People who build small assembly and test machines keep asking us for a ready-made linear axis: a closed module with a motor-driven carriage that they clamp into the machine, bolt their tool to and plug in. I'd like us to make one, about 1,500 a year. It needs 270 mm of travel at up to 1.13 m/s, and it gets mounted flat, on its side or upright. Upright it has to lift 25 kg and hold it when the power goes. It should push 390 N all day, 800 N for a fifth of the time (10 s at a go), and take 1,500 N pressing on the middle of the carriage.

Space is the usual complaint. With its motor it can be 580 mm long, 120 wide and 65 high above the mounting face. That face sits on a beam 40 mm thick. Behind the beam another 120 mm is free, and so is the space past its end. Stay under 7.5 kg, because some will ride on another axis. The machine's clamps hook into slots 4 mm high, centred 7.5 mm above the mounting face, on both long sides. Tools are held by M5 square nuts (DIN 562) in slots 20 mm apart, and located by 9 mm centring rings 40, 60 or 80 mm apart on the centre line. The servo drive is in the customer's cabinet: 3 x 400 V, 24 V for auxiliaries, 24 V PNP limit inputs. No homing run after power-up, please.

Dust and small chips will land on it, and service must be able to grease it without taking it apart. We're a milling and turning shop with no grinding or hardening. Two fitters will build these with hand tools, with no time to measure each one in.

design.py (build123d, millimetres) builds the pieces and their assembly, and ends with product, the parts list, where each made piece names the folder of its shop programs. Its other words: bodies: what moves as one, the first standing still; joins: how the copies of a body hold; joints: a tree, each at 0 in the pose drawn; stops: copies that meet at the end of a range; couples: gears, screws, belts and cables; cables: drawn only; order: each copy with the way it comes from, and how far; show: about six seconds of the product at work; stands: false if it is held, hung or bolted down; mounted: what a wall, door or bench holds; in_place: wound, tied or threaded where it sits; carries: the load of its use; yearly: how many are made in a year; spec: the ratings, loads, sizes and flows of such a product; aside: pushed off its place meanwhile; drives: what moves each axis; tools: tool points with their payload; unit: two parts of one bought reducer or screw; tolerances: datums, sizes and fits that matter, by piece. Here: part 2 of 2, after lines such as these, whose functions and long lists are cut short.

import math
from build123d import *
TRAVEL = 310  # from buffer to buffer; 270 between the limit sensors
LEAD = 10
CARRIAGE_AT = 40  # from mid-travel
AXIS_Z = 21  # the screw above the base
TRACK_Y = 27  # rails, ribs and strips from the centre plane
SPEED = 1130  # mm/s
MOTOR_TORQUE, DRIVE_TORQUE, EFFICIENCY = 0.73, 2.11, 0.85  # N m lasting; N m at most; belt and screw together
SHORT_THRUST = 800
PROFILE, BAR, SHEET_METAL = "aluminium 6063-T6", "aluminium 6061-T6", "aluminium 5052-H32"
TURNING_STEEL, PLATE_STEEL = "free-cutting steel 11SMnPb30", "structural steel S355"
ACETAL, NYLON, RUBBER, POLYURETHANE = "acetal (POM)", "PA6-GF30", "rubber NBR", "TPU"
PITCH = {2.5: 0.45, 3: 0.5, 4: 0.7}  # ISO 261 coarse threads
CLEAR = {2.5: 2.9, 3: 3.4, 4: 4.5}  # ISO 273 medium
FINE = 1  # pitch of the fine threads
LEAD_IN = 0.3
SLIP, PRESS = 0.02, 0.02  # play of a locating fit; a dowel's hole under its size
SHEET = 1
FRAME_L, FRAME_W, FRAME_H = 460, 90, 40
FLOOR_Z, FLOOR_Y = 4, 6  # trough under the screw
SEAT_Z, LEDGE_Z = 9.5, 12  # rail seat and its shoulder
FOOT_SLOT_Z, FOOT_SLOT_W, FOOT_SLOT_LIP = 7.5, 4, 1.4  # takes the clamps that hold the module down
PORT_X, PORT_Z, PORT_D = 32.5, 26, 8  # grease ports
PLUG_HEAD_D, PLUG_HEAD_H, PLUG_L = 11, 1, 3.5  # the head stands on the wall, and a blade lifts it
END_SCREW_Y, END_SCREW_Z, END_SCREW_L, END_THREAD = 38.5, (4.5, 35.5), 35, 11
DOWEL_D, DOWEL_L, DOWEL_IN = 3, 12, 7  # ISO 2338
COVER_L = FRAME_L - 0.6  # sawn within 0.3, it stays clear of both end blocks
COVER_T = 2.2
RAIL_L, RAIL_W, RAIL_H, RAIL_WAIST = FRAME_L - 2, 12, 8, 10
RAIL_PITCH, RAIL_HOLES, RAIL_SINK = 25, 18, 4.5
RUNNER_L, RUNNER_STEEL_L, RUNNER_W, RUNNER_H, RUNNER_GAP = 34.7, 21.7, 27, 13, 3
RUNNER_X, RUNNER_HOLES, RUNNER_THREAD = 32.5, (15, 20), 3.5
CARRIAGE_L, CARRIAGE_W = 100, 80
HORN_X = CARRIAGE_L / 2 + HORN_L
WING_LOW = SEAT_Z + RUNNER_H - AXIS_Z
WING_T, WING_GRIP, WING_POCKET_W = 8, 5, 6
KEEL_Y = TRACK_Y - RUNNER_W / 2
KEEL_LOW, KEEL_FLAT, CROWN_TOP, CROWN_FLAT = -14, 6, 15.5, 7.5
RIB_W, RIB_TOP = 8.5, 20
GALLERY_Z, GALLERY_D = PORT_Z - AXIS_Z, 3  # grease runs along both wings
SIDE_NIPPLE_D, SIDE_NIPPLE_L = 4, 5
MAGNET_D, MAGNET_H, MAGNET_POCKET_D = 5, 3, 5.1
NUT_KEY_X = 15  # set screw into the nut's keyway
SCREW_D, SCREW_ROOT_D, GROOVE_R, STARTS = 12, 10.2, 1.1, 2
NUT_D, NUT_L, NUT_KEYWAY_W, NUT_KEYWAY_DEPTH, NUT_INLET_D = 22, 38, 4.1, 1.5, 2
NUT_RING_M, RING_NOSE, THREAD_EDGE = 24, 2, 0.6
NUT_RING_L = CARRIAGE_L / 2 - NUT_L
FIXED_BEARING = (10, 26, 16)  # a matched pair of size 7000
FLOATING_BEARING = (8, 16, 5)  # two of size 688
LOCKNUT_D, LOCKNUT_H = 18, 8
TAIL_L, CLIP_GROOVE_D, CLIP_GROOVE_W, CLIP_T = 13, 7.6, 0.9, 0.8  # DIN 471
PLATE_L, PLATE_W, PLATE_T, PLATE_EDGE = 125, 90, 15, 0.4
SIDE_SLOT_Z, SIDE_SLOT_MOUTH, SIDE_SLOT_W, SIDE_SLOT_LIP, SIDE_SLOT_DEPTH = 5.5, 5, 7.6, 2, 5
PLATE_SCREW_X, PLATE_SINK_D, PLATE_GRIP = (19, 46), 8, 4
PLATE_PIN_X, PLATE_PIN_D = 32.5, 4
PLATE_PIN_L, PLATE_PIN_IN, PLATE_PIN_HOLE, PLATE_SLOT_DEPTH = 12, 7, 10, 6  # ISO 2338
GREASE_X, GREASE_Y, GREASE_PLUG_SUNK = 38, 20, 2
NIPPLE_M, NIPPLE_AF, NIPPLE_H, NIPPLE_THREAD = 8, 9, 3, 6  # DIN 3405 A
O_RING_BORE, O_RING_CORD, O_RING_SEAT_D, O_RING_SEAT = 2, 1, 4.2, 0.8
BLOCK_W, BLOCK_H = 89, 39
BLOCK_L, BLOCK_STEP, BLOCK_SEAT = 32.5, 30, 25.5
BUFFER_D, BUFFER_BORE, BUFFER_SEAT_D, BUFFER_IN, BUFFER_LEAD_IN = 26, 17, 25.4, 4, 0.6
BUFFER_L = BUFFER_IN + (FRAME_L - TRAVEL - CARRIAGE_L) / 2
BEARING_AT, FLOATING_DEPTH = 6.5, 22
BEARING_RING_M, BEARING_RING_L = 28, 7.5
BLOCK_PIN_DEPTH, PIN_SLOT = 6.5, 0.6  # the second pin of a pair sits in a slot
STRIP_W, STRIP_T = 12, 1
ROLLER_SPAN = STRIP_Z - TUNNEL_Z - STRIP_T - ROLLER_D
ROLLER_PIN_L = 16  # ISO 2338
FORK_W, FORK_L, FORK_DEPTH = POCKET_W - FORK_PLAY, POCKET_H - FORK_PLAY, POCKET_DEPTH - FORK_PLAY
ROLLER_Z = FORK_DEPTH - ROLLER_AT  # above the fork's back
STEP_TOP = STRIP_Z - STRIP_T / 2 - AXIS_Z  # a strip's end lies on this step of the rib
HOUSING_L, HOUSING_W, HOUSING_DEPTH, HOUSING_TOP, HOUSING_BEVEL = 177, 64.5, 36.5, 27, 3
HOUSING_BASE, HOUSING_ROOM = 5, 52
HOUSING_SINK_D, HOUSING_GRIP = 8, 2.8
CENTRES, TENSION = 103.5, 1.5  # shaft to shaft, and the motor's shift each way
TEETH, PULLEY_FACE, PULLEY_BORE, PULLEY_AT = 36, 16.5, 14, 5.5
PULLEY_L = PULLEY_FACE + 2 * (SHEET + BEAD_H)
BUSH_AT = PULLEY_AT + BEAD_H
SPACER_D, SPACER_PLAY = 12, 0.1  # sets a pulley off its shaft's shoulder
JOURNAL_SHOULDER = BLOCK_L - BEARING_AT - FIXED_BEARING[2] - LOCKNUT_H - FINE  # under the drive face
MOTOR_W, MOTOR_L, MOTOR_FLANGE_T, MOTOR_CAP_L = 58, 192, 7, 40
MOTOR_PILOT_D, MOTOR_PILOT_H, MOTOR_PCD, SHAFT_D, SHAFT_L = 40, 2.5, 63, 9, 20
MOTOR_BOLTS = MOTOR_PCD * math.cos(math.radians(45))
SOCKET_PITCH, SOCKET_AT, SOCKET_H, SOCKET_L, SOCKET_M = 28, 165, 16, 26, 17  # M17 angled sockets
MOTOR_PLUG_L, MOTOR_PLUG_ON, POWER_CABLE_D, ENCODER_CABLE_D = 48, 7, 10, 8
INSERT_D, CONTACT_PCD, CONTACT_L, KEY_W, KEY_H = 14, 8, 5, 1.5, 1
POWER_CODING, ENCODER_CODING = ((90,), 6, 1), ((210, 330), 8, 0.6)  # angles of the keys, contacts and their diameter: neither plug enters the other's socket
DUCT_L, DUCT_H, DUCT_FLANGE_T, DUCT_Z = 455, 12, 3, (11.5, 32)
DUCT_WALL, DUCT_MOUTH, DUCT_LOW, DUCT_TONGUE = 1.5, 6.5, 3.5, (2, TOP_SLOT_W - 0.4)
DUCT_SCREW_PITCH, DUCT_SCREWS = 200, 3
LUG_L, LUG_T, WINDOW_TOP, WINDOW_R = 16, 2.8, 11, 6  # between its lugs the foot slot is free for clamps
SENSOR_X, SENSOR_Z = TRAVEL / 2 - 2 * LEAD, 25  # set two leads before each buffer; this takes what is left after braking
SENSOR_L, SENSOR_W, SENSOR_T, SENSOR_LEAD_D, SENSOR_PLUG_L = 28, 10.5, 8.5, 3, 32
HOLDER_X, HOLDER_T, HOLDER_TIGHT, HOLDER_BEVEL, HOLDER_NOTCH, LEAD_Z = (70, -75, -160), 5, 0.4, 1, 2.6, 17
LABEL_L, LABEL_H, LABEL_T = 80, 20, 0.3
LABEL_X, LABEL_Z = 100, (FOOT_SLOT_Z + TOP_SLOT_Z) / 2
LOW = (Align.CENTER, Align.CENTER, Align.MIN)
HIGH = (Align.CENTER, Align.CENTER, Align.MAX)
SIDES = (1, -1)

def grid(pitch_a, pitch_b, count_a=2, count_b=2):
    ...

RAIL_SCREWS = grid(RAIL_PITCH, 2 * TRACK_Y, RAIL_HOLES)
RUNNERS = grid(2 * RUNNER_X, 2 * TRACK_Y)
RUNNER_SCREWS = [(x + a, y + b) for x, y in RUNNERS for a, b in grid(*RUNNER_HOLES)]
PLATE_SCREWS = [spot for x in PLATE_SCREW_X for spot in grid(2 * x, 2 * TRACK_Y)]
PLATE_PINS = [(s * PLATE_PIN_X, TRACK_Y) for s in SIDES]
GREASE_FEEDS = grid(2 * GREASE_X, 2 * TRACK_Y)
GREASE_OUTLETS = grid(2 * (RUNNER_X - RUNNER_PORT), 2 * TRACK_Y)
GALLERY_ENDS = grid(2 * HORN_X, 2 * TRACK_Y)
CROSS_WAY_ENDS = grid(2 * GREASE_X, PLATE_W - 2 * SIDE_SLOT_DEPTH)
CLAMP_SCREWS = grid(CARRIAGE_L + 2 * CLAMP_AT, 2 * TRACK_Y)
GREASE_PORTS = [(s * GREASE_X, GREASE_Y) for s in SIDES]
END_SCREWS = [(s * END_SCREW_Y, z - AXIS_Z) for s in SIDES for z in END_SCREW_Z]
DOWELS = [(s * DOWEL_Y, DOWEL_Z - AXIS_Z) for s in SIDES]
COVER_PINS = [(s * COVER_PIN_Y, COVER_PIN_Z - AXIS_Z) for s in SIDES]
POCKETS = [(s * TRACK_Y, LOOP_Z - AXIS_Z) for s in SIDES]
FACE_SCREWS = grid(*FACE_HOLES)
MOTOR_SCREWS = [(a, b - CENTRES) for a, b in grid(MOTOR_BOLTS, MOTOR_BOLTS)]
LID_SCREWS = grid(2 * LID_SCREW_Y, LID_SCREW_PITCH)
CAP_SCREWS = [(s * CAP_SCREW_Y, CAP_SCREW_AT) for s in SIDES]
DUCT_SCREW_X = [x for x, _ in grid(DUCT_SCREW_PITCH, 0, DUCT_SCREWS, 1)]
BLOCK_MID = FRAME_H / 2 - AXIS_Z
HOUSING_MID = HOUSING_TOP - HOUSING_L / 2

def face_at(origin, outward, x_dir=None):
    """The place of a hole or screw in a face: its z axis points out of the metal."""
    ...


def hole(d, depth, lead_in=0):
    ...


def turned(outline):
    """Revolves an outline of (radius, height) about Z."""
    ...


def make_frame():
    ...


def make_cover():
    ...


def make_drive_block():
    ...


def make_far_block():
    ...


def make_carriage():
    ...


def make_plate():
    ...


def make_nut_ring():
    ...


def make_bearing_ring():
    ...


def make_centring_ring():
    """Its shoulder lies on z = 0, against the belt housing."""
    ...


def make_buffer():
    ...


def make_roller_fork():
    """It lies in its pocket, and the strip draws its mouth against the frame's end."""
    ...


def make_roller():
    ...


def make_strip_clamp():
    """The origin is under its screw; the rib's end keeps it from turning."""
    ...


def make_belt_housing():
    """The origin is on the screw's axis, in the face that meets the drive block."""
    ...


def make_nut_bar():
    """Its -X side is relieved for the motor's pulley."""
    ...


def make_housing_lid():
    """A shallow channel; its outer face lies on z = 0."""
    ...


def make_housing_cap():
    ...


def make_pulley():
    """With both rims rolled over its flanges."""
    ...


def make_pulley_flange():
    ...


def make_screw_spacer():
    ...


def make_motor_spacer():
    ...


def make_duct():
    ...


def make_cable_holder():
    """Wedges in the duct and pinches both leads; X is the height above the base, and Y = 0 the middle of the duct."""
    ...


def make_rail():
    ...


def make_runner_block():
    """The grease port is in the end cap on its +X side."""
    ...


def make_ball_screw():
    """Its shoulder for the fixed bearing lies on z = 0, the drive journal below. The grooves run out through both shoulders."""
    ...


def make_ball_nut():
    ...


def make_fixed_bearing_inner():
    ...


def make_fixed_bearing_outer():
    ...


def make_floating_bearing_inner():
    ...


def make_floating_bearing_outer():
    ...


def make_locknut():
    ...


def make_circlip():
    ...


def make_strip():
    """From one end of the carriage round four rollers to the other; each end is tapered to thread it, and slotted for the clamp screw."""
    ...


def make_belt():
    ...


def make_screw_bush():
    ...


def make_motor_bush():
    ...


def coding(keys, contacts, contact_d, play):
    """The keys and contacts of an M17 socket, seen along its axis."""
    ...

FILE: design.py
def make_motor_case():
    """Its flange's face lies on z = 0, with the body below and the sockets toward -Y."""
    body_l, socket_y = MOTOR_L - MOTOR_CAP_L, -MOTOR_W / 2 - SOCKET_H
    with BuildPart() as case:
        with BuildSketch() as flange:
            Rectangle(MOTOR_W, MOTOR_W)
            chamfer(flange.vertices(), 3)
        extrude(amount=-MOTOR_FLANGE_T)
        with BuildSketch() as body:  # fluted at the corners for the screws
            Rectangle(MOTOR_W - 1, MOTOR_W - 1)
            with GridLocations(MOTOR_W, MOTOR_W, 2, 2):
                RectangleRounded(23, 23, 5, mode=Mode.SUBTRACT)
        extrude(body.sketch, -body_l)
        with BuildSketch(Plane.XY.offset(-body_l)):  # brake and encoder
            RectangleRounded(MOTOR_W, MOTOR_W, 4)
            with GridLocations(MOTOR_W, MOTOR_W, 2, 2):
                RectangleRounded(22, 22, 5, mode=Mode.SUBTRACT)
        extrude(amount=-MOTOR_CAP_L)
        chamfer(case.faces().sort_by(Axis.Z)[0].edges(), 1)
        Cylinder(MOTOR_PILOT_D / 2, MOTOR_PILOT_H, align=LOW)
        chamfer(case.faces().sort_by(Axis.Z)[-1].edges(), 0.5)
        with Locations((0, 0, MOTOR_PILOT_H)):
            hole(SHAFT_D + 3.1, body_l)
            hole(SPACER_D + 4, MOTOR_PILOT_H + 0.5)
        with GridLocations(MOTOR_BOLTS, MOTOR_BOLTS, 2, 2):
            hole(CLEAR[4], MOTOR_FLANGE_T)
        with Locations((0, -MOTOR_W / 2, -SOCKET_AT)):
            Box(SOCKET_PITCH + 24, 5, 24, align=(Align.CENTER, Align.MAX, Align.CENTER))
        for s, code in zip(SIDES, (POWER_CODING, ENCODER_CODING)):
            with Locations(face_at((s * SOCKET_PITCH / 2, -MOTOR_W / 2, -SOCKET_AT), (0, -1, 0))):
                Cylinder(10, SOCKET_H + 10.5, align=LOW)
            with Locations((s * SOCKET_PITCH / 2, socket_y, -SOCKET_AT)):
                Cylinder(SOCKET_M / 2, SOCKET_L, align=HIGH)
            with Locations(face_at((s * SOCKET_PITCH / 2, socket_y, -SOCKET_AT - SOCKET_L), (0, 0, -1))):
                hole(INSERT_D, MOTOR_PLUG_ON)
            extrude(Pos(s * SOCKET_PITCH / 2, socket_y, MOTOR_PLUG_ON - SOCKET_AT - SOCKET_L) * coding(*code, 0), CONTACT_L, (0, 0, -1))
    return case.part


def make_motor_shaft():
    r = SHAFT_D / 2
    with BuildPart() as shaft:
        turned([(0, MOTOR_CAP_L - MOTOR_L + MOTOR_PILOT_H + 0.1), (r + 1.5, MOTOR_CAP_L - MOTOR_L + MOTOR_PILOT_H + 0.1), (r + 1.5, 0), (r, 0), (r, SHAFT_L - 0.5), (r - 0.5, SHAFT_L), (0, SHAFT_L)])
    return shaft.part


def cable_plug(code, cable_d):
    """A keyed M17 cable plug; its coupling nut ends on z = 0."""
    insert = INSERT_D / 2 - 0.1
    with BuildPart() as plug:
        turned([(0, 1), (insert, 1), (insert, MOTOR_PLUG_ON), (0, MOTOR_PLUG_ON)])
        extrude(coding(*code, 0.2), CONTACT_L + 0.5, mode=Mode.SUBTRACT)
        turned([(SOCKET_M / 2, 0), (10, 0), (10.5, 0.5), (10.5, 16), (9.5, 17), (9.5, 36), (8.5, 36), (8.5, MOTOR_PLUG_L - 3), (6, MOTOR_PLUG_L),
                (cable_d / 2, MOTOR_PLUG_L), (cable_d / 2, MOTOR_PLUG_L - 12), (0, MOTOR_PLUG_L - 12), (0, MOTOR_PLUG_ON), (SOCKET_M / 2, MOTOR_PLUG_ON)])
        with Locations((0, 0, 3)):
            with PolarLocations(10.7, 12):
                Cylinder(0.8, 10, align=LOW, mode=Mode.SUBTRACT)
    return plug.part


def make_motor_plug():
    return cable_plug(POWER_CODING, POWER_CABLE_D)


def make_encoder_plug():
    return cable_plug(ENCODER_CODING, ENCODER_CABLE_D)


def make_sensor():
    """Its shoulders lie on z = 0 under the duct's lips, and its nose in the slot between them."""
    with BuildPart() as sensor:
        Box(SENSOR_L, SENSOR_W, SENSOR_T, align=HIGH)
        chamfer(sensor.edges().filter_by(Axis.X), 0.3)
        Box(SENSOR_L, DUCT_MOUTH - 0.5, DUCT_WALL - 0.2, align=LOW)
        with Locations((0, 0, DUCT_WALL)):
            hole(3, SENSOR_T + DUCT_WALL)
    return sensor.part


def make_sensor_plug():
    """IEC 61076-2-104 M8 plug, moulded onto the lead; its mouth lies on z = 0."""
    with BuildPart() as plug:
        turned([(2.8, 0), (3.6, 0), (4, 0.4), (4, 6.5), (5, 6.5), (5, 13), (4.5, 13), (4.5, 24), (2.8, SENSOR_PLUG_L), (SENSOR_LEAD_D / 2, SENSOR_PLUG_L), (SENSOR_LEAD_D / 2, 24), (0, 24), (0, 7), (2.8, 7)])
        with Locations((0, 0, 1.5)):
            with PolarLocations(1.7, 3):
                Cylinder(0.5, 6, align=LOW)
    return plug.part


def make_side_plug():
    """The domed head's rim is undercut for a blade."""
    r, head = PORT_D / 2 + 0.15, PLUG_HEAD_D / 2
    with BuildPart() as plug:
        turned([(0, 0), (r - 1, 0), (r - 1, -PLUG_L), (r - 0.4, -PLUG_L), (r, 0.6 - PLUG_L), (r, 0), (head - 0.5, 0), (head, 0.3), (head, 0.6),
                (head - 1, PLUG_HEAD_H - 0.15), (head - 3, PLUG_HEAD_H), (0, PLUG_HEAD_H)])
    return plug.part


def make_plate_nipple():
    with BuildPart() as nipple:
        with BuildSketch():
            RegularPolygon(NIPPLE_AF / 2, 6, major_radius=False)
        extrude(amount=NIPPLE_H)
        Cone(NIPPLE_AF / 2 + NIPPLE_H, NIPPLE_AF / 2, NIPPLE_H, align=LOW, mode=Mode.INTERSECT)
        Cylinder(NIPPLE_M / 2, NIPPLE_THREAD, align=HIGH)
        with Locations((0, 0, NIPPLE_H)):
            hole(2, NIPPLE_H + NIPPLE_THREAD, 2)
    return nipple.part


def make_side_nipple():
    r = SIDE_NIPPLE_D / 2 + 0.01
    with BuildPart() as nipple:
        turned([(0.6, -SIDE_NIPPLE_L), (r - 0.3, -SIDE_NIPPLE_L), (r, 0.5 - SIDE_NIPPLE_L), (r, 0), (r - 0.4, 0), (0.6, -1)])
    return nipple.part


def make_o_ring():
    with BuildPart() as ring:
        Torus((O_RING_BORE + O_RING_CORD) / 2, O_RING_CORD / 2)
    return ring.part


def make_magnet():
    return pin(MAGNET_D, MAGNET_H, 0.2)


def make_warning_label():
    with BuildPart() as label:
        Box(LABEL_L, LABEL_H, LABEL_T, align=LOW)
    return label.part


# Standard fasteners: the origin is in the face that bears, and the shank points to -Z
def pin(d, length, edge):
    with BuildPart() as dowel:
        Cylinder(d / 2, length, align=LOW)
        chamfer(dowel.edges().filter_by(GeomType.CIRCLE), edge)
    return dowel.part


def socket_screw(m, length, head, key, socket_depth):
    """head: its outline from the shank out and up."""
    top = head[-1][1]
    with BuildPart() as screw:
        turned([(0, -length), (0.38 * m, -length), (m / 2, 0.12 * m - length), *head, (0, top)])
        with BuildSketch(Plane.XY.offset(top)):
            RegularPolygon(key / 2, 6, major_radius=False)
        extrude(amount=-socket_depth, mode=Mode.SUBTRACT)
    return screw.part


def cap_screw(m, length):
    r, key = {3: (2.75, 2.5), 4: (3.5, 3)}[m]
    return socket_screw(m, length, [(m / 2, 0), (r, 0), (r, 0.9 * m), (r - 0.1 * m, m)], key, 0.55 * m)


def button_screw(m, length):
    return socket_screw(m, length, [(m / 2, 0), (0.95 * m, 0), (0.95 * m, 0.08 * m), (0.86 * m, 0.22 * m), (0.65 * m, 0.42 * m), (0.39 * m, 0.55 * m)], {3: 2, 4: 2.5}[m], 0.35 * m)


def set_screw(m, length):
    return socket_screw(m, length, [(m / 2, 0)], m / 2, 0.39 * length)


def make_pan_screw():
    with BuildPart() as screw:
        turned([(0, -6), (0.95, -6), (1.25, -5.7), (1.25, 0), (2.5, 0), (2.5, 0.9), (2.15, 1.6), (1.45, 2.1), (0, 2.1)])
        with Locations((0, 0, 2.1)):
            Box(2.8, 0.6, 1.3, align=HIGH, mode=Mode.SUBTRACT)
            Box(0.6, 2.8, 1.3, align=HIGH, mode=Mode.SUBTRACT)
    return screw.part


def make_square_nut():
    with BuildPart() as nut:
        Box(5.5, 5.5, 1.8, align=HIGH)
        chamfer(nut.edges().filter_by(Axis.X), 0.15)
        hole(3, 1.8)
    return nut.part


# Places
MODULE = Pos(0, 0, FRAME_W / 2 + PLUG_HEAD_H) * Rot(90, 0, 0)
DRIVE_END, FAR_END = ENDS = [MODULE * face_at((s * FRAME_L / 2, 0, AXIS_Z), (s, 0, 0), (0, s, 0)) for s in (-1, 1)]
SIDE_DRIVE = DRIVE_END * Pos(0, 0, BLOCK_L)
MOTOR = SIDE_DRIVE * Pos(0, -CENTRES, 0)
SCREW = MODULE * face_at((-FRAME_L / 2 - BEARING_AT, 0, AXIS_Z), (1, 0, 0), (0, 1, 0))
SLIDE = MODULE * Pos(CARRIAGE_AT, 0, AXIS_Z)
NUT = SLIDE * face_at((0, 0, 0), (1, 0, 0), (0, 1, 0))
PLATE = SLIDE * Pos(0, 0, RIB_TOP)
FLIP = Rot(0, 180, 0)
FLOATING_SEATS = [FAR_END * Pos(0, 0, BEARING_AT + k * FLOATING_BEARING[2]) for k in range(2)]
FORKS = [end * Pos(x, y, FORK_DEPTH) * FLIP for end in ENDS for x, y in POCKETS]
ROLLERS = [fork * face_at((0, s * ROLLER_SPAN / 2, ROLLER_Z), (1, 0, 0)) for fork in FORKS for s in SIDES]
CLAMPS = [SLIDE * Pos(x, y, STEP_TOP + STRIP_T) * Rot(0, 0, 0 if x > 0 else 180) for x, y in CLAMP_SCREWS]
PULLEYS = [SIDE_DRIVE * Pos(0, 0, PULLEY_AT + PULLEY_L / 2) * Rot(0, 0, 180 / TEETH), MOTOR * Pos(0, 0, PULLEY_AT + PULLEY_L / 2)]
LID = SIDE_DRIVE * Pos(0, HOUSING_MID, HOUSING_DEPTH + SHEET)
CAPS = [SIDE_DRIVE * face_at((0, HOUSING_MID + s * HOUSING_L / 2, 0), (0, s, 0), (-s, 0, 0)) for s in SIDES]
POWER_SOCKET, ENCODER_SOCKET = [MOTOR * Pos(s * SOCKET_PITCH / 2, -MOTOR_W / 2 - SOCKET_H, MOTOR_PLUG_ON - SOCKET_AT - SOCKET_L) * FLIP for s in SIDES]
SENSORS = [MODULE * face_at((s * SENSOR_X, FRAME_W / 2 + DUCT_H - DUCT_WALL, SENSOR_Z), (0, 1, 0), (1, 0, 0)) for s in (-1, 1)]
HOLDERS = [MODULE * face_at((x + HOLDER_T / 2, (FRAME_W + DUCT_H) / 2, 0), (-1, 0, 0), (0, 0, 1)) for x in HOLDER_X]
DUCT_SCREW_SEATS = [MODULE * face_at((x, FRAME_W / 2, FOOT_SLOT_Z), (0, 1, 0), (1, 0, 0)) for x in DUCT_SCREW_X]
SENSOR_PLUGS = [face_at((70, y, 5), (-1, 0, 0)) for y in (22, 36)]
POWER_END, ENCODER_END = [face_at((140, y, 10.5), (-1, 0, 0)) for y in (70, 100)]

if __name__ == "__main__":
    rail, runner, buffer, fork, roller, clamp, strip = make_rail(), make_runner_block(), make_buffer(), make_roller_fork(), make_roller(), make_strip_clamp(), make_strip()
    wheel, flange, cap, sensor, side_plug, nut_bar, holder = make_pulley(), make_pulley_flange(), make_housing_cap(), make_sensor(), make_side_plug(), make_nut_bar(), make_cable_holder()
    plate_nipple, side_nipple, o_ring, motor_plug, encoder_plug, sensor_plug = make_plate_nipple(), make_side_nipple(), make_o_ring(), make_motor_plug(), make_encoder_plug(), make_sensor_plug()
    m3x8, m4x12, end_screw, motor_screw, housing_screw, m3x6 = cap_screw(3, 8), cap_screw(4, 12), cap_screw(4, END_SCREW_L), cap_screw(4, 16), button_screw(4, 10), button_screw(3, 6)
    grease_plug, sensor_screw, pan_screw, square_nut = set_screw(4, 4), set_screw(3, 10), make_pan_screw(), make_square_nut()
    dowel, roller_pin, plate_pin = pin(DOWEL_D, DOWEL_L, 0.3), pin(DOWEL_D, ROLLER_PIN_L, 0.3), pin(PLATE_PIN_D, PLATE_PIN_L, 0.4)
    assembly = Compound(children=[
        MODULE * make_frame(),  # Frame-1
        MODULE * make_cover(),  # Cover-1
        *[MODULE * Pos(0, s * TRACK_Y, SEAT_Z) * rail for s in SIDES],  # Rail
        *[MODULE * Pos(x, y, SEAT_Z + RAIL_H - RAIL_SINK) * m3x8 for x, y in RAIL_SCREWS],  # Rail screw, thread lock
        *[MODULE * face_at((x, y, PORT_Z), (0, y, 0)) * side_plug for x, y in grid(2 * PORT_X, FRAME_W)],  # Side plug
        DRIVE_END * make_drive_block(),  # Drive block-1
        FAR_END * make_far_block(),  # Far block-1
        *[end * Pos(x, y, BLOCK_SEAT) * end_screw for end in ENDS for x, y in END_SCREWS],  # End block screw
        *[end * Pos(x, y, -DOWEL_IN) * dowel for end in ENDS for x, y in DOWELS],  # Frame dowel
        *[end * Pos(x, y, -DOWEL_IN) * dowel for end in ENDS for x, y in COVER_PINS],  # Cover dowel
        *[end * Pos(0, 0, BUFFER_IN - BUFFER_L) * buffer for end in ENDS],  # Buffer
        *[place * fork for place in FORKS],  # Roller fork
        *[place * Pos(0, 0, -ROLLER_PIN_L / 2) * roller_pin for place in ROLLERS],  # Roller pin
        *[place * roller for place in ROLLERS],  # Roller
        *[MODULE * Pos(0, s * TRACK_Y, 0) * strip for s in (-1, 1)],  # Sealing strip
        SCREW * make_ball_screw(),  # Ball screw-1
        DRIVE_END * Pos(0, 0, BEARING_AT) * make_fixed_bearing_inner(),  # Fixed bearing inner ring-1
        DRIVE_END * Pos(0, 0, BEARING_AT) * make_fixed_bearing_outer(),  # Fixed bearing outer ring-1
        DRIVE_END * Pos(0, 0, BEARING_AT + FIXED_BEARING[2]) * make_bearing_ring(),  # Bearing ring-1
        DRIVE_END * Pos(0, 0, BEARING_AT + FIXED_BEARING[2]) * make_locknut(),  # Locknut-1
        *[place * make_floating_bearing_inner() for place in FLOATING_SEATS],  # Floating bearing inner ring
        *[place * make_floating_bearing_outer() for place in FLOATING_SEATS],  # Floating bearing outer ring
        FAR_END * Pos(0, 0, BEARING_AT + 2 * FLOATING_BEARING[2] + CLIP_GROOVE_W - CLIP_T) * make_circlip(),  # Circlip-1
        SLIDE * make_carriage(),  # Carriage-1
        *[SLIDE * Pos(x, y, SEAT_Z - AXIS_Z) * Rot(0, 0, 180 if x > 0 else 0) * runner for x, y in RUNNERS],  # Runner block
        *[SLIDE * Pos(x, y, WING_LOW - O_RING_SEAT / 2) * o_ring for x, y in GREASE_OUTLETS],  # O-ring
        *[SLIDE * Pos(x, y, WING_LOW + WING_GRIP) * m3x8 for x, y in RUNNER_SCREWS],  # Runner screw, thread lock
        NUT * make_ball_nut(),  # Ball nut-1
        NUT * Pos(0, 0, NUT_L) * make_nut_ring(),  # Nut ring-1
        SLIDE * Pos(NUT_KEY_X, 0, CROWN_TOP) * set_screw(4, 6),  # Nut set screw, thread lock-1
        SLIDE * face_at((0, CARRIAGE_W / 2 - MAGNET_H, GALLERY_Z), (0, 1, 0)) * make_magnet(),  # Switch magnet-1
        *[SLIDE * face_at((x, y, GALLERY_Z), (0, y, 0)) * side_nipple for x, y in grid(2 * PORT_X, CARRIAGE_W)],  # Side grease nipple
        *[SLIDE * face_at((x - math.copysign(LEAD_IN, x), y, GALLERY_Z), (x, 0, 0)) * grease_plug for x, y in GALLERY_ENDS],  # Grease plug, thread lock
        *[place * clamp for place in CLAMPS],  # Strip clamp
        *[place * Pos(0, 0, SHEET) * m3x6 for place in CLAMPS],  # Clamp screw, thread lock
        PLATE * make_plate(),  # Connection plate-1
        *[PLATE * Pos(x, y, PLATE_GRIP) * m4x12 for x, y in PLATE_SCREWS],  # Plate screw
        *[PLATE * Pos(x, y, -PLATE_PIN_IN) * plate_pin for x, y in PLATE_PINS],  # Plate dowel
        *[PLATE * Pos(x, y, O_RING_SEAT / 2) * o_ring for x, y in GREASE_FEEDS],  # O-ring
        *[PLATE * face_at((s * PLATE_L / 2, 0, SIDE_SLOT_Z), (s, 0, 0), (0, 1, 0)) * plate_nipple for s in SIDES],  # Plate grease nipple
        *[PLATE * Pos(x, y, PLATE_T - GREASE_PLUG_SUNK) * grease_plug for x, y in GREASE_PORTS],  # Grease plug, thread lock
        *[PLATE * face_at((x, y, SIDE_SLOT_Z), (0, y, 0)) * grease_plug for x, y in CROSS_WAY_ENDS],  # Grease plug, thread lock
        SIDE_DRIVE * make_centring_ring(),  # Centring ring-1
        SIDE_DRIVE * make_belt_housing(),  # Belt housing-1
        *[SIDE_DRIVE * Pos(x, y, HOUSING_GRIP) * housing_screw for x, y in FACE_SCREWS],  # Housing screw, thread lock
        MOTOR * make_motor_case(),  # Servo motor-1
        MOTOR * make_motor_shaft(),  # Motor shaft-1
        *[SIDE_DRIVE * Pos(x, y, -MOTOR_FLANGE_T) * FLIP * motor_screw for x, y in MOTOR_SCREWS],  # Motor screw, thread lock
        *[MOTOR * Rot(0, 0, angle) * Pos(MOTOR_BOLTS / 2, 0, HOUSING_BASE) * nut_bar for angle in (0, 180)],  # Motor nut bar
        *[place * motor_plug for place in (POWER_SOCKET, POWER_END)],  # Motor plug
        *[place * encoder_plug for place in (ENCODER_SOCKET, ENCODER_END)],  # Encoder plug
        SIDE_DRIVE * Pos(0, 0, -JOURNAL_SHOULDER) * make_screw_spacer(),  # Screw spacer-1
        MOTOR * make_motor_spacer(),  # Motor spacer-1
        *[place * wheel for place in PULLEYS],  # Pulley
        *[place * Pos(0, 0, z) * flange for place in PULLEYS for z in (PULLEY_FACE / 2, -PULLEY_FACE / 2 - SHEET)],  # Pulley flange
        SIDE_DRIVE * Pos(0, 0, BUSH_AT) * make_screw_bush(),  # Screw bush-1
        MOTOR * Pos(0, 0, BUSH_AT) * make_motor_bush(),  # Motor bush-1
        SIDE_DRIVE * Pos(0, 0, PULLEY_AT + PULLEY_L / 2) * make_belt(),  # Timing belt-1
        LID * FLIP * make_housing_lid(),  # Housing lid-1
        *[place * cap for place in CAPS],  # Housing cap
        *[LID * Pos(x, y, 0) * pan_screw for x, y in LID_SCREWS],  # Lid screw
        *[place * Pos(x, y, SHEET) * pan_screw for place in CAPS for x, y in CAP_SCREWS],  # Cap screw
        MODULE * Pos(0, FRAME_W / 2, 0) * make_duct(),  # Sensor duct-1
        *[place * Pos(0, 0, LUG_T) * m3x6 for place in DUCT_SCREW_SEATS],  # Duct screw
        *[place * Pos(0, 0, -FOOT_SLOT_LIP) * square_nut for place in DUCT_SCREW_SEATS],  # Duct nut
        *[place * sensor for place in SENSORS],  # Limit sensor
        *[place * Pos(0, 0, 10 - DUCT_H + 2 * DUCT_WALL) * sensor_screw for place in SENSORS],  # Sensor screw
        *[place * holder for place in HOLDERS],  # Cable holder
        *[place * sensor_plug for place in SENSOR_PLUGS],  # Sensor plug
        MODULE * face_at((LABEL_X, -FRAME_W / 2, LABEL_Z), (0, -1, 0), (1, 0, 0)) * make_warning_label(),  # Warning label-1
    ])


def copies(name, count, first=1):
    return [f"{name}-{k}" for k in range(first, first + count)]


def locked(name, count, first=1):
    return copies(f"{name}, thread lock", count, first)


def spot(place, x=0, y=0, z=0):
    return [round(v, 3) for v in (place * Pos(x, y, z)).position]


def thread(male, d, pitch, z0, z1, x=0, y=0):
    return {"male": male, "d": d, "pitch": pitch, "from": [x, y, z0], "to": [x, y, z1]}


def made(folder, material, finish, **more):
    return {"folder": folder, "material": material, "finish": finish, **more}


def bought(name, material, finish, grams, **more):
    return {"bought": name, "material": material, "finish": finish, "grams": grams, **more}


def put(names, way, travel):
    return {"put": names, "from": way, "travel": travel}


SILVER, BLACK = "#c9cbcb anodised aluminium", "#1e2128 anodised aluminium"
BALL_SCREW = "ball screw and nut 12 x 10, rolled, grade 7, preloaded, ends machined"
THRUST_BEARING = "angular contact ball bearing 7000, matched pair 10 x 26 x 16, sealed, preloaded, 6.1 kN axial"
SERVO = "synchronous servo motor 58 mm, 400 V, 0.73 N m, 3.46 N m peak, 9000 rpm, with multi-turn absolute encoder and 24 V holding brake 1.8 N m"

FAR, NEAR, ABOVE, BELOW, DUCT_SIDE, FLOOR_SIDE = [1, 0, 0], [-1, 0, 0], [0, -1, 0], [0, 1, 0], [0, 0, 1], [0, 0, -1]
THRUST_PER_NM = 2 * math.pi * EFFICIENCY / (LEAD / 1000)
LASTING_THRUST, PEAK_THRUST = round(MOTOR_TORQUE * THRUST_PER_NM), round(DRIVE_TORQUE * THRUST_PER_NM)
STROKE = [-TRAVEL / 2 - CARRIAGE_AT, TRAVEL / 2 - CARRIAGE_AT]
# The carriage as it goes onto the rails, without its plate and clamps
RUNNING = ["Carriage-1", "Ball nut-1", "Nut ring-1", "Nut set screw, thread lock-1", "Switch magnet-1", *copies("Runner block", 4), *locked("Runner screw", 16),
           *copies("Side grease nipple", 4), *copies("Plate dowel", 2), *copies("O-ring", 4), *locked("Grease plug", 4)]
ON_SCREW = ["Ball screw-1", "Circlip-1", *copies("Floating bearing inner ring", 2)]


def rail_screws(side, x0=-FRAME_L / 2, x1=FRAME_L / 2):
    return [f"Rail screw, thread lock-{k}" for k, (x, y) in enumerate(RAIL_SCREWS, 1) if y * side > 0 and x0 <= x < x1]


def lead(d, finish, first, way, between, plug, plug_l):
    return {"d": d, "finish": finish, "through": [["frame", first, way], *[["frame", list(point)] for point in between], ["frame", spot(plug, z=plug_l), FAR]]}


def drawing(datums, *features):
    return {"general": "ISO 2768-mK", "datums": datums, "features": list(features)}


def end_block_drawing(*bores):
    """From the face that meets the frame, the dowel hole and a flank of the dowel slot; bores: a point on the skin of each."""
    (x, y), depth = DOWELS[0], BLOCK_PIN_DEPTH / 2
    datums = [[0, BLOCK_MID - BLOCK_H / 2 + 1, 0], [x, y, depth], [-x, y + (DOWEL_D + SLIP) / 2, depth]]
    return drawing(datums, *[{"at": at, "size": "H7", "position": 0.04, "ra": 0.8} for at in bores])


def frame_drawing():
    """From the reference rail's seat, its shoulder and the drive end."""
    seat, end = [0, TRACK_Y, SEAT_Z], [FRAME_L / 2, 0, FLOOR_Z / 2]
    datums = [seat, [0, TRACK_Y + RAIL_W / 2, (SEAT_Z + LEDGE_Z) / 2], [-end[0], *end[1:]]]
    dowels = [{"at": [s * (FRAME_L - DOWEL_IN) / 2, y, AXIS_Z + z + (DOWEL_D - PRESS) / 2], "size": "H7", "position": 0.05, "ra": 0.8} for s in SIDES for y, z in DOWELS]
    return drawing(datums, *dowels, {"at": [seat[0], -TRACK_Y, SEAT_Z], "place": 0.025}, {"at": end, "place": 0.1})


def end_block_steps(block, k, inward):
    """Fits rollers, forks and buffer to the first or second end block."""
    steps = [{"put": [block]}]
    for fork in (2 * k + 1, 2 * k + 2):
        steps += [{"group": f"fork {fork}", "steps": [{"put": [f"Roller fork-{fork}"]}, put(copies("Roller", 2, 2 * fork - 1), inward, 20), put(copies("Roller pin", 2, 2 * fork - 1), DUCT_SIDE, 20)]},
                  put([f"@fork {fork}"], inward, 20)]
    return steps + [put([f"Buffer-{k + 1}"], inward, 10)]


def strip_couples(strip, first, *others):
    """The carriage draws a strip by its clamp, and the strip turns its four rollers."""
    belt = f"Sealing strip-{strip}"
    return [{"follows": f"roller {first}", "drive": "travel", "between": [f"Roller-{first}", f"Strip clamp-{strip}"], "belt": belt},
            *[{"follows": f"roller {k}", "drive": f"roller {first}", "between": [f"Roller-{k}", f"Roller-{first}"], "belt": belt} for k in others]]


def pulley_steps(k, bush):
    return [{"group": f"pulley {k}", "steps": [{"put": [f"Pulley-{k}"]}, put([f"Pulley flange-{2 * k - 1}"], NEAR, 10), put([f"Pulley flange-{2 * k}"], FAR, 10), put([bush], NEAR, 25)]},
            put([f"@pulley {k}"], NEAR, 40)]


product = {
    "name": "Compact linear axis module with ball screw, carriage and belt side drive",
    "yearly": 1500,
    "pieces": {
        "Frame": made("frame", PROFILE, SILVER),
        "Cover": made("cover", PROFILE, SILVER),
        "Drive block": made("drive_block", BAR, BLACK, threads=[thread(False, BEARING_RING_M, FINE, BLOCK_STEP, BEARING_AT + FIXED_BEARING[2] + FINE)]),
        "Far block": made("far_block", BAR, BLACK),
        "Carriage": made("carriage", PROFILE, "aluminium", threads=[{"male": False, "d": NUT_RING_M, "pitch": FINE, "from": [CARRIAGE_L / 2, 0, 0], "to": [NUT_L + FINE, 0, 0]}]),
        "Connection plate": made("plate", PROFILE, "#a9aca9 anodised aluminium"),
        "Nut ring": made("nut_ring", TURNING_STEEL, "blackened steel", threads=[thread(True, NUT_RING_M, FINE, RING_NOSE, NUT_RING_L)]),
        "Bearing ring": made("bearing_ring", TURNING_STEEL, "blackened steel", threads=[thread(True, BEARING_RING_M, FINE, RING_NOSE, BEARING_RING_L)]),
        "Centring ring": made("centring_ring", BAR, "aluminium"),
        "Buffer": made("buffer", POLYURETHANE, "black rubber"),  # 90 Shore A
        "Roller fork": made("roller_fork", NYLON, "black plastic"),
        "Roller": made("roller", ACETAL, "white plastic"),
        "Strip clamp": made("strip_clamp", SHEET_METAL, "aluminium"),
        "Belt housing": made("belt_housing", PROFILE, BLACK),
        "Motor nut bar": made("nut_bar", PLATE_STEEL, "zinc steel"),
        "Screw spacer": made("screw_spacer", BAR, "aluminium"),
        "Motor spacer": made("motor_spacer", BAR, "aluminium"),
        "Housing lid": made("housing_lid", SHEET_METAL, BLACK),
        "Housing cap": made("housing_cap", SHEET_METAL, BLACK),
        "Pulley": made("pulley", BAR, "aluminium", set=True),
        "Pulley flange": made("pulley_flange", SHEET_METAL, "aluminium"),
        "Sensor duct": made("duct", PROFILE, BLACK),
        "Cable holder": made("cable_holder", RUBBER, "black rubber"),
        "Rail": bought("profile rail miniature 12, 458 long", "bearing steel", "ground steel", 298),
        # The rail maker's block for building into carriages, in matched pairs; the port of the plain block is in its end face
        "Runner block": bought("runner block for profile rail miniature 12, preloaded, with a top grease port in one end cap, 2.84 kN", "bearing steel", "ground steel", 34,
                               threads=[thread(False, 3, PITCH[3], RUNNER_H, RUNNER_H - RUNNER_THREAD, x, y) for x, y in grid(*RUNNER_HOLES)]),
        "Ball screw": bought(BALL_SCREW, "bearing steel", "bright steel", 392,
                             threads=[thread(True, SCREW_D, LEAD, 0, FRAME_L + 2 * BEARING_AT), thread(True, FIXED_BEARING[0], FINE, 0.5 - FIXED_BEARING[2], -FIXED_BEARING[2] - LOCKNUT_H - FINE)]),
        "Ball nut": bought(BALL_SCREW, "bearing steel", "grey steel", 72, threads=[thread(False, SCREW_D, LEAD, 0, NUT_L)]),
        "Fixed bearing inner ring": bought(THRUST_BEARING, "bearing steel", "ground steel", 12),
        "Fixed bearing outer ring": bought(THRUST_BEARING, "bearing steel", "ground steel", 26),
        "Floating bearing inner ring": {"bought": "BEARING 688"},
        "Floating bearing outer ring": {"bought": "BEARING 688"},
        "Locknut": bought("slotted precision locknut M10x1, self-locking", "steel", "blackened steel", 9, threads=[thread(False, FIXED_BEARING[0], FINE, 0, LOCKNUT_H)]),
        "Circlip": bought("shaft circlip DIN 471 8 x 0.8, groove 7.6 x 0.9", "spring steel", "blackened spring steel", 0.24, flexible=True),
        "Sealing strip": bought("polyurethane flat belt 12 x 1 with polyester fabric, for 10 mm rollers, open, cut to length", "TPU", "#15181a plastic", 16.4, flexible=True),
        "Timing belt": bought("timing belt round-tooth HTD 3M, 3 mm pitch, 15 wide, endless, 315 long, 105 teeth", "rubber", "black rubber", 10.4, flexible=True),
        "Screw bush": bought("keyless shaft clamp, cone clamping bush 8 x 14 x 11, 8 N m", "steel", "bright steel", 18),
        "Motor bush": bought("keyless shaft clamp, cone clamping bush 9 x 14 x 11, 9 N m", "steel", "bright steel", 17),
        "Servo motor": bought(SERVO, "aluminium", "black paint", 1660,
                              threads=[thread(True, SOCKET_M, FINE, -SOCKET_AT - SOCKET_L, MOTOR_PLUG_ON - SOCKET_AT - SOCKET_L, s * SOCKET_PITCH / 2, -MOTOR_W / 2 - SOCKET_H) for s in SIDES]),
        "Motor shaft": bought(SERVO, "steel", "bright steel", 140),
        "Motor plug": bought("circular cable plug M17, power coding with one key, 5 pins and earth, screened, 630 V, 14 A", "zinc", "nickel", 35, threads=[thread(False, SOCKET_M, FINE, 0, MOTOR_PLUG_ON)]),
        "Encoder plug": bought("circular cable plug M17, signal coding with two keys, 8 pins, screened, 60 V, 3.6 A", "zinc", "nickel", 35, threads=[thread(False, SOCKET_M, FINE, 0, MOTOR_PLUG_ON)]),
        "Limit sensor": bought("magnetic Hall limit sensor 24 V, PNP, normally closed, potted, with lead", "PA6", "black plastic", 4, threads=[thread(False, 3, PITCH[3], DUCT_WALL - 0.2, -SENSOR_T)]),
        "Sensor plug": bought("circular cable plug M8 A, 3 pins, moulded, 60 V, 3 A", "TPU", "black plastic", 5),
        "Switch magnet": {"bought": "MAGNET 5x3"},
        "Warning label": bought("self-adhesive aluminium label 80 x 20, printed: A broken belt drops the load. Latch or bolt the load before reaching under it", "aluminium", "#f2b90f anodised aluminium", 1.3),
        "Side plug": bought("push-in sealing plug for an 8 mm hole, head 11", "TPE", "black rubber", 0.2),
        "Plate grease nipple": bought("funnel grease nipple DIN 3405 A M8x1", "steel", "zinc steel", 3, threads=[thread(True, NIPPLE_M, FINE, 0, -NIPPLE_THREAD)]),
        "Side grease nipple": bought("funnel grease nipple 4 mm, flush, with a barbed drive-in shank", "steel", "zinc steel", 0.4),
        "O-ring": {"bought": "ORING 2x1"},
        "Rail screw, thread lock": {"bought": "ISO4762 M3x8"},
        "Runner screw, thread lock": {"bought": "ISO4762 M3x8"},
        "End block screw": {"bought": "ISO4762 M4x35", "finish": "zinc steel"},
        "Plate screw": {"bought": "ISO4762 M4x12", "finish": "zinc steel"},
        "Housing screw, thread lock": {"bought": "ISO7380 M4x10"},
        "Motor screw, thread lock": {"bought": "ISO4762 M4x16"},
        "Clamp screw, thread lock": {"bought": "ISO7380 M3x6"},
        "Duct screw": {"bought": "ISO7380 M3x6"},
        "Duct nut": bought("square nut DIN 562 M3", "steel", "zinc steel", 0.3, threads=[thread(False, 3, PITCH[3], 0, -1.8)]),
        "Lid screw": {"bought": "ISO7045 M2.5x6", "finish": "zinc steel"},
        "Cap screw": {"bought": "ISO7045 M2.5x6", "finish": "zinc steel"},
        "Nut set screw, thread lock": {"bought": "ISO4026 M4x6"},
        "Grease plug, thread lock": {"bought": "ISO4026 M4x4", "finish": "blackened steel"},
        "Sensor screw": {"bought": "ISO4026 M3x10"},
        "Frame dowel": {"bought": "ISO2338 3x12"},
        "Cover dowel": {"bought": "ISO2338 3x12"},
        "Roller pin": {"bought": "ISO2338 3x16"},
        "Plate dowel": {"bought": "ISO2338 4x12", "finish": "blackened steel"},
    },
    "bodies": {
        "frame": ["Frame-1"],
        "carriage": [*RUNNING, *copies("Strip clamp", 4), *locked("Clamp screw", 4), "Connection plate-1", *copies("Plate screw", 8), *copies("O-ring", 4, 5),
                     *copies("Plate grease nipple", 2), *locked("Grease plug", 6, 5)],
        "screw": [*ON_SCREW, "Fixed bearing inner ring-1", "Locknut-1", "Screw spacer-1", "Screw bush-1", "Pulley-1", *copies("Pulley flange", 2)],
        "rotor": ["Motor shaft-1", "Motor spacer-1", "Motor bush-1", "Pulley-2", *copies("Pulley flange", 2, 3)],
        **{f"roller {k}": [f"Roller-{k}"] for k in range(1, 9)},
    },
    "joins": [
        *[[name, "Frame-1", "press"] for name in copies("Frame dowel", 4) + copies("Side plug", 4)],
        *[[name, "Cover-1", "press"] for name in copies("Cover dowel", 4)],
        *[[name, "Carriage-1", "press"] for name in copies("Plate dowel", 2) + copies("Side grease nipple", 4)],
        *[[f"Roller pin-{k}", f"Roller fork-{(k + 1) // 2}", "press"] for k in range(1, 9)],
        *[[f"Pulley-{(k + 1) // 2}", f"Pulley flange-{k}", "stake"] for k in range(1, 5)],
        ["Buffer-1", "Drive block-1", "press"], ["Buffer-2", "Far block-1", "press"],
        ["Switch magnet-1", "Carriage-1", "glue"],
        ["Warning label-1", "Frame-1", "glue"],
        *[[name, "Sensor duct-1", "press"] for name in copies("Cable holder", len(HOLDER_X))],
        *[[name, "Ball screw-1", "press"] for name in copies("Floating bearing inner ring", 2)],
        ["Screw bush-1", "Ball screw-1", "clamp"], ["Screw bush-1", "Pulley-1", "clamp"],
        ["Motor bush-1", "Motor shaft-1", "clamp"], ["Motor bush-1", "Pulley-2", "clamp"],
    ],
    "joints": [
        {"name": "travel", "type": "slide", "on": "frame", "moves": "carriage", "at": spot(SLIDE), "axis": FAR, "range": STROKE},  # from buffer to buffer
        {"name": "screw", "type": "hinge", "on": "frame", "moves": "screw", "at": spot(SCREW), "axis": FAR},
        {"name": "motor", "type": "hinge", "on": "frame", "moves": "rotor", "at": spot(MOTOR), "axis": FAR},
        *[{"name": f"roller {k}", "type": "hinge", "on": "frame", "moves": f"roller {k}", "at": spot(place), "axis": DUCT_SIDE} for k, place in enumerate(ROLLERS, 1)],
    ],
    "stops": [{"joint": "travel", "at": end, "between": ["Carriage-1", f"Buffer-{k}"]} for k, end in enumerate(STROKE, 1)],
    "couples": [
        {"follows": "screw", "drive": "travel", "ratio": -360 / LEAD, "between": ["Ball screw-1", "Ball nut-1"], "unit": True},
        {"follows": "motor", "drive": "screw", "between": ["Pulley-2", "Pulley-1"], "belt": "Timing belt-1"},
        *strip_couples(1, 1, 2, 7, 8),
        *strip_couples(2, 3, 4, 5, 6),
    ],
    "drives": [{"joint": "travel", "by": ["Servo motor-1", "Motor shaft-1"], "rated": LASTING_THRUST, "peak": PEAK_THRUST, "speed": SPEED, "brake": True}],
    "tools": [{"on": "Connection plate-1", "at": spot(PLATE, z=PLATE_T), "payload_kg": 25}],  # an estimate: upright it takes two thirds of the lasting thrust
    # Supply and stop circuit. The servo drive stands in a cabinet of its own, and every lead ends in a keyed plug for it.
    #   Motor rail: 3 x 400 V from the drive, which is fused in the cabinet; 1.4 A lasting, and the peak limited to 4.5 A for 2.11 N m.
    #     Screened power cable 4 x 0.75 mm2, Motor plug-1 to Motor plug-2; its fourth core earths the motor's case.
    #     The drive limits the root mean square current to the lasting one.
    #   Brake: 24 V, 0.5 A from the drive's brake output; a pair of 0.5 mm2 in the power cable. It closes without current.
    #   Encoder and winding thermistor: 12 V, 0.1 A from the drive's encoder input; screened cable 8 x 0.25 mm2, Encoder plug-1 to Encoder plug-2.
    #   Limit sensors: 24 V, 10 mA each, to the drive's two limit inputs, which latch; leads 3 x 0.14 mm2, to Sensor plug-1 and Sensor plug-2.
    #   The machine's stop button makes the drive slow the axis, take the torque off and drop the brake output.
    "cables": [
        lead(SENSOR_LEAD_D, "#9a9c92 plastic", spot(SENSORS[0], -SENSOR_L / 2, 0, -SENSOR_T / 2), NEAR,
             [(-163, -25, 97), (-174, -25, 98), (-186, -25, 102), (-196, -22, 104.8), (-206, -13, 104.6), (-211, -1, 101), (-202, 16, 98), (-168, 34, 100), (-123, 40, 103), (-70, 40, 100), (-25, 32, 72), (2, 24, 22), (22, 22, 6.5)],
             SENSOR_PLUGS[0], SENSOR_PLUG_L),
        lead(SENSOR_LEAD_D, "#9a9c92 plastic", spot(SENSORS[1], -SENSOR_L / 2, 0, -SENSOR_T / 2), NEAR,
             [(104, -21.5, 97), (86, -17.5, 97), *[(x, -LEAD_Z, 97) for x in HOLDER_X], (-174, -19, 96), (-185, -24, 96), (-192, -25, 98), (-200, -25, 102.5), (-212, -23, 105.2), (-224, -15, 104.6), (-233, -3, 99), (-232, 12, 94), (-216, 26, 91),
              (-175, 38, 88), (-123, 44, 90), (-72, 45, 87), (-32, 42, 62), (-4, 38, 19), (20, 36, 6)],
             SENSOR_PLUGS[1], SENSOR_PLUG_L),
        lead(POWER_CABLE_D, "orange plastic", spot(POWER_SOCKET, z=MOTOR_PLUG_L), FAR, [(30, 99, 21)], POWER_END, MOTOR_PLUG_L),
        lead(ENCODER_CABLE_D, "orange plastic", spot(ENCODER_SOCKET, z=MOTOR_PLUG_L), FAR, [(30, 114, 35)], ENCODER_END, MOTOR_PLUG_L),
    ],
    "order": [
        {"put": ["Frame-1"]},
        put(copies("Rail", 2), FAR, FRAME_L + 5),
        put(rail_screws(1), ABOVE, 45),  # the reference rail, pressed to its shoulder; the second rail stays loose
        put(copies("Duct nut", DUCT_SCREWS), FAR, FRAME_L),
        put(copies("Frame dowel", 2), NEAR, 15),
        put(copies("Frame dowel", 2, 3), FAR, 15),
        {"group": "carriage", "steps": [
            {"put": ["Carriage-1"]},
            put(["Switch magnet-1", "Side grease nipple-2", "Side grease nipple-4"], DUCT_SIDE, 10),
            put(["Side grease nipple-1", "Side grease nipple-3"], FLOOR_SIDE, 10),
            put(copies("Plate dowel", 2), ABOVE, 15),
            put(locked("Grease plug", 2), NEAR, 10),
            put(locked("Grease plug", 2, 3), FAR, 10),
            *[step for k in range(1, 5) for step in ({"group": f"runner {k}", "steps": [{"put": [f"Runner block-{k}"]}, put([f"O-ring-{k}"], ABOVE, 5)]}, put([f"@runner {k}"], BELOW, 20))],
            put(locked("Runner screw", 16), ABOVE, 25),
            put(["Ball screw-1", "Ball nut-1"], FAR, FRAME_L),
            put(["Nut set screw, thread lock-1"], ABOVE, 10),
            put(["Nut ring-1"], FAR, FRAME_L / 2),  # with thread lock
            *[put([f"Floating bearing inner ring-{k}", f"Floating bearing outer ring-{k}"], FAR, 15) for k in (1, 2)],
            put(["Circlip-1"], FAR, 10)]},
        put(["@carriage"], FAR, FRAME_L + 70),
        # The carriage is run along and draws the second rail parallel to the first; each screw is tightened right behind it
        put(rail_screws(-1, x1=CARRIAGE_AT - HORN_X - RAIL_PITCH / 2), ABOVE, 45),
        {**put(rail_screws(-1, x0=CARRIAGE_AT - HORN_X - RAIL_PITCH / 2), ABOVE, 45),
         "aside": {name: [-2 * HORN_X - RAIL_PITCH, 0, 0] for name in RUNNING + ON_SCREW + copies("Floating bearing outer ring", 2)}},
        {"group": "drive end", "steps": end_block_steps("Drive block-1", 0, FAR)},
        put(["@drive end"], NEAR, 100),
        put(copies("End block screw", 4), NEAR, 45),
        put(["Fixed bearing inner ring-1", "Fixed bearing outer ring-1"], NEAR, 60),
        put(["Locknut-1"], NEAR, 45),  # by a slotted-nut socket in the open 27 bore, against a key in the journal
        put(["Bearing ring-1"], NEAR, 45),  # with thread lock
        {"group": "cover", "steps": [{"put": ["Cover-1"]}, put(copies("Cover dowel", 2), NEAR, 15), put(copies("Cover dowel", 2, 3), FAR, 15)]},
        {"put": ["@cover"], "path": [[8, 0, 0], [0, -30, 0]]},
        {"group": "far end", "steps": end_block_steps("Far block-1", 1, NEAR)},
        put(["@far end"], FAR, 60),
        put(copies("End block screw", 4, 5), FAR, 45),
        # Each strip is pushed into its groove; the forks turn its tip into the tunnel and up again. It is renewed the same way
        {"put": copies("Sealing strip", 2), "in_place": "threaded"},
        put(copies("Strip clamp", 4), ABOVE, 10),
        put(locked("Clamp screw", 4), ABOVE, 15),
        {"group": "plate", "steps": [
            {"put": ["Connection plate-1"]},
            put(locked("Grease plug", 2, 5), ABOVE, 10),
            put(locked("Grease plug", 4, 7)[::2], FLOOR_SIDE, 12),
            put(locked("Grease plug", 4, 7)[1::2], DUCT_SIDE, 12),
            put(["Plate grease nipple-1"], FAR, 10),
            put(["Plate grease nipple-2"], NEAR, 10),
            put(copies("O-ring", 4, 5), BELOW, 5)]},
        put(["@plate"], ABOVE, 20),
        put(copies("Plate screw", 8), ABOVE, 30),
        put(["Side plug-2", "Side plug-4"], DUCT_SIDE, 10),
        put(["Side plug-1", "Side plug-3"], FLOOR_SIDE, 10),
        put(["Warning label-1"], FLOOR_SIDE, 10),
        put(["Centring ring-1"], NEAR, 35),
        put(["Belt housing-1"], NEAR, 35),
        put(locked("Housing screw", 4), NEAR, 50),
        put(["Servo motor-1", "Motor shaft-1"], FAR, 30),
        put(copies("Motor nut bar", 2), NEAR, 40),
        put(locked("Motor screw", 4), FAR, MOTOR_L + 10),  # tightened once the belt is tensioned
        put(["Screw spacer-1", "Motor spacer-1"], NEAR, 40),
        # The belt doesn't pass over the flanges in place: it goes on and comes off together with both pulleys.
        {"group": "belt drive", "steps": [*pulley_steps(1, "Screw bush-1"), *pulley_steps(2, "Motor bush-1"), {"put": ["Timing belt-1"], "in_place": "wound"}]},
        put(["@belt drive"], NEAR, 40),
        put(["Housing lid-1"], NEAR, 20),
        put(copies("Lid screw", 4), NEAR, 12),
        put(["Housing cap-1"], ABOVE, 10),
        put(copies("Cap screw", 2), ABOVE, 12),
        put(["Housing cap-2"], BELOW, 10),
        put(copies("Cap screw", 2, 3), BELOW, 12),
        put(["Sensor duct-1"], DUCT_SIDE, 10),
        put(copies("Duct screw", DUCT_SCREWS), DUCT_SIDE, 20),
        *[put([name], NEAR, DUCT_L) for name in ("Limit sensor-2", "Cable holder-1", "Cable holder-2", "Limit sensor-1", "Cable holder-3")],
        put(copies("Sensor screw", 2), DUCT_SIDE, 15),
        put(["Motor plug-1", "Encoder plug-1"], FAR, 15),
        put([*copies("Sensor plug", 2), "Motor plug-2", "Encoder plug-2"], DUCT_SIDE, 25),  # these come on their cables and go to the cabinet
    ],
    "show": [{"move": {"travel": STROKE[1]}, "seconds": 1}, {"move": {"travel": STROKE[0]}, "seconds": 2}, {"move": {"travel": STROKE[1]}, "seconds": 2}, {"move": {"travel": 0}, "seconds": 1}],
    "tolerances": {
        "Frame": frame_drawing(),
        "Cover": drawing([[0, 0, FRAME_H], [-COVER_L / 2, 0, FRAME_H - COVER_T / 2]], {"at": [COVER_L / 2, 0, FRAME_H - COVER_T / 2], "place": 0.3}),
        "Drive block": end_block_drawing([FIXED_BEARING[1] / 2, 0, BEARING_AT + FIXED_BEARING[2] / 2]),
        "Far block": end_block_drawing([(FLOATING_BEARING[1] + SLIP) / 2, 0, BEARING_AT + FLOATING_BEARING[2]]),
        "Carriage": drawing([[0, TRACK_Y, WING_LOW], [0, KEEL_Y, WING_LOW - 2], [CARRIAGE_L / 2, 0, CROWN_TOP - 1]], {"at": [NUT_L / 2, NUT_D / 2, 0], "size": "H7", "position": 0.04, "ra": 0.8}),
    },
    "stands": False,
    "mounted": ["Frame-1"],  # by the machine's clamps, in the foot slots
    "carries": [{"on": ["Connection plate-1"], "newtons": 1500, "way": BELOW}],
    "spec": {
        "size": [565, None, None],
        "grams": 6600,
        "volts": 400,
        "rpm": round(SPEED / LEAD * 60),
        "work": [{"drive": "motor", "by": "motor", "out": "travel", "travel": TRAVEL, "newtons": LASTING_THRUST, "rated": 1000 * MOTOR_TORQUE},  # all day, on the motor's lasting torque
                 {"drive": "motor", "by": "motor", "out": "travel", "travel": TRAVEL, "newtons": SHORT_THRUST, "rated": 1000 * DRIVE_TORQUE}],  # short-time duty, 20%, under the drive's peak limit
        "loads": [{"on": "Connection plate-1", "newtons": 1500, "way": BELOW, "at": spot(PLATE, z=PLATE_T)}, {"joint": "screw", "newton_metres": DRIVE_TORQUE}],
    },
}
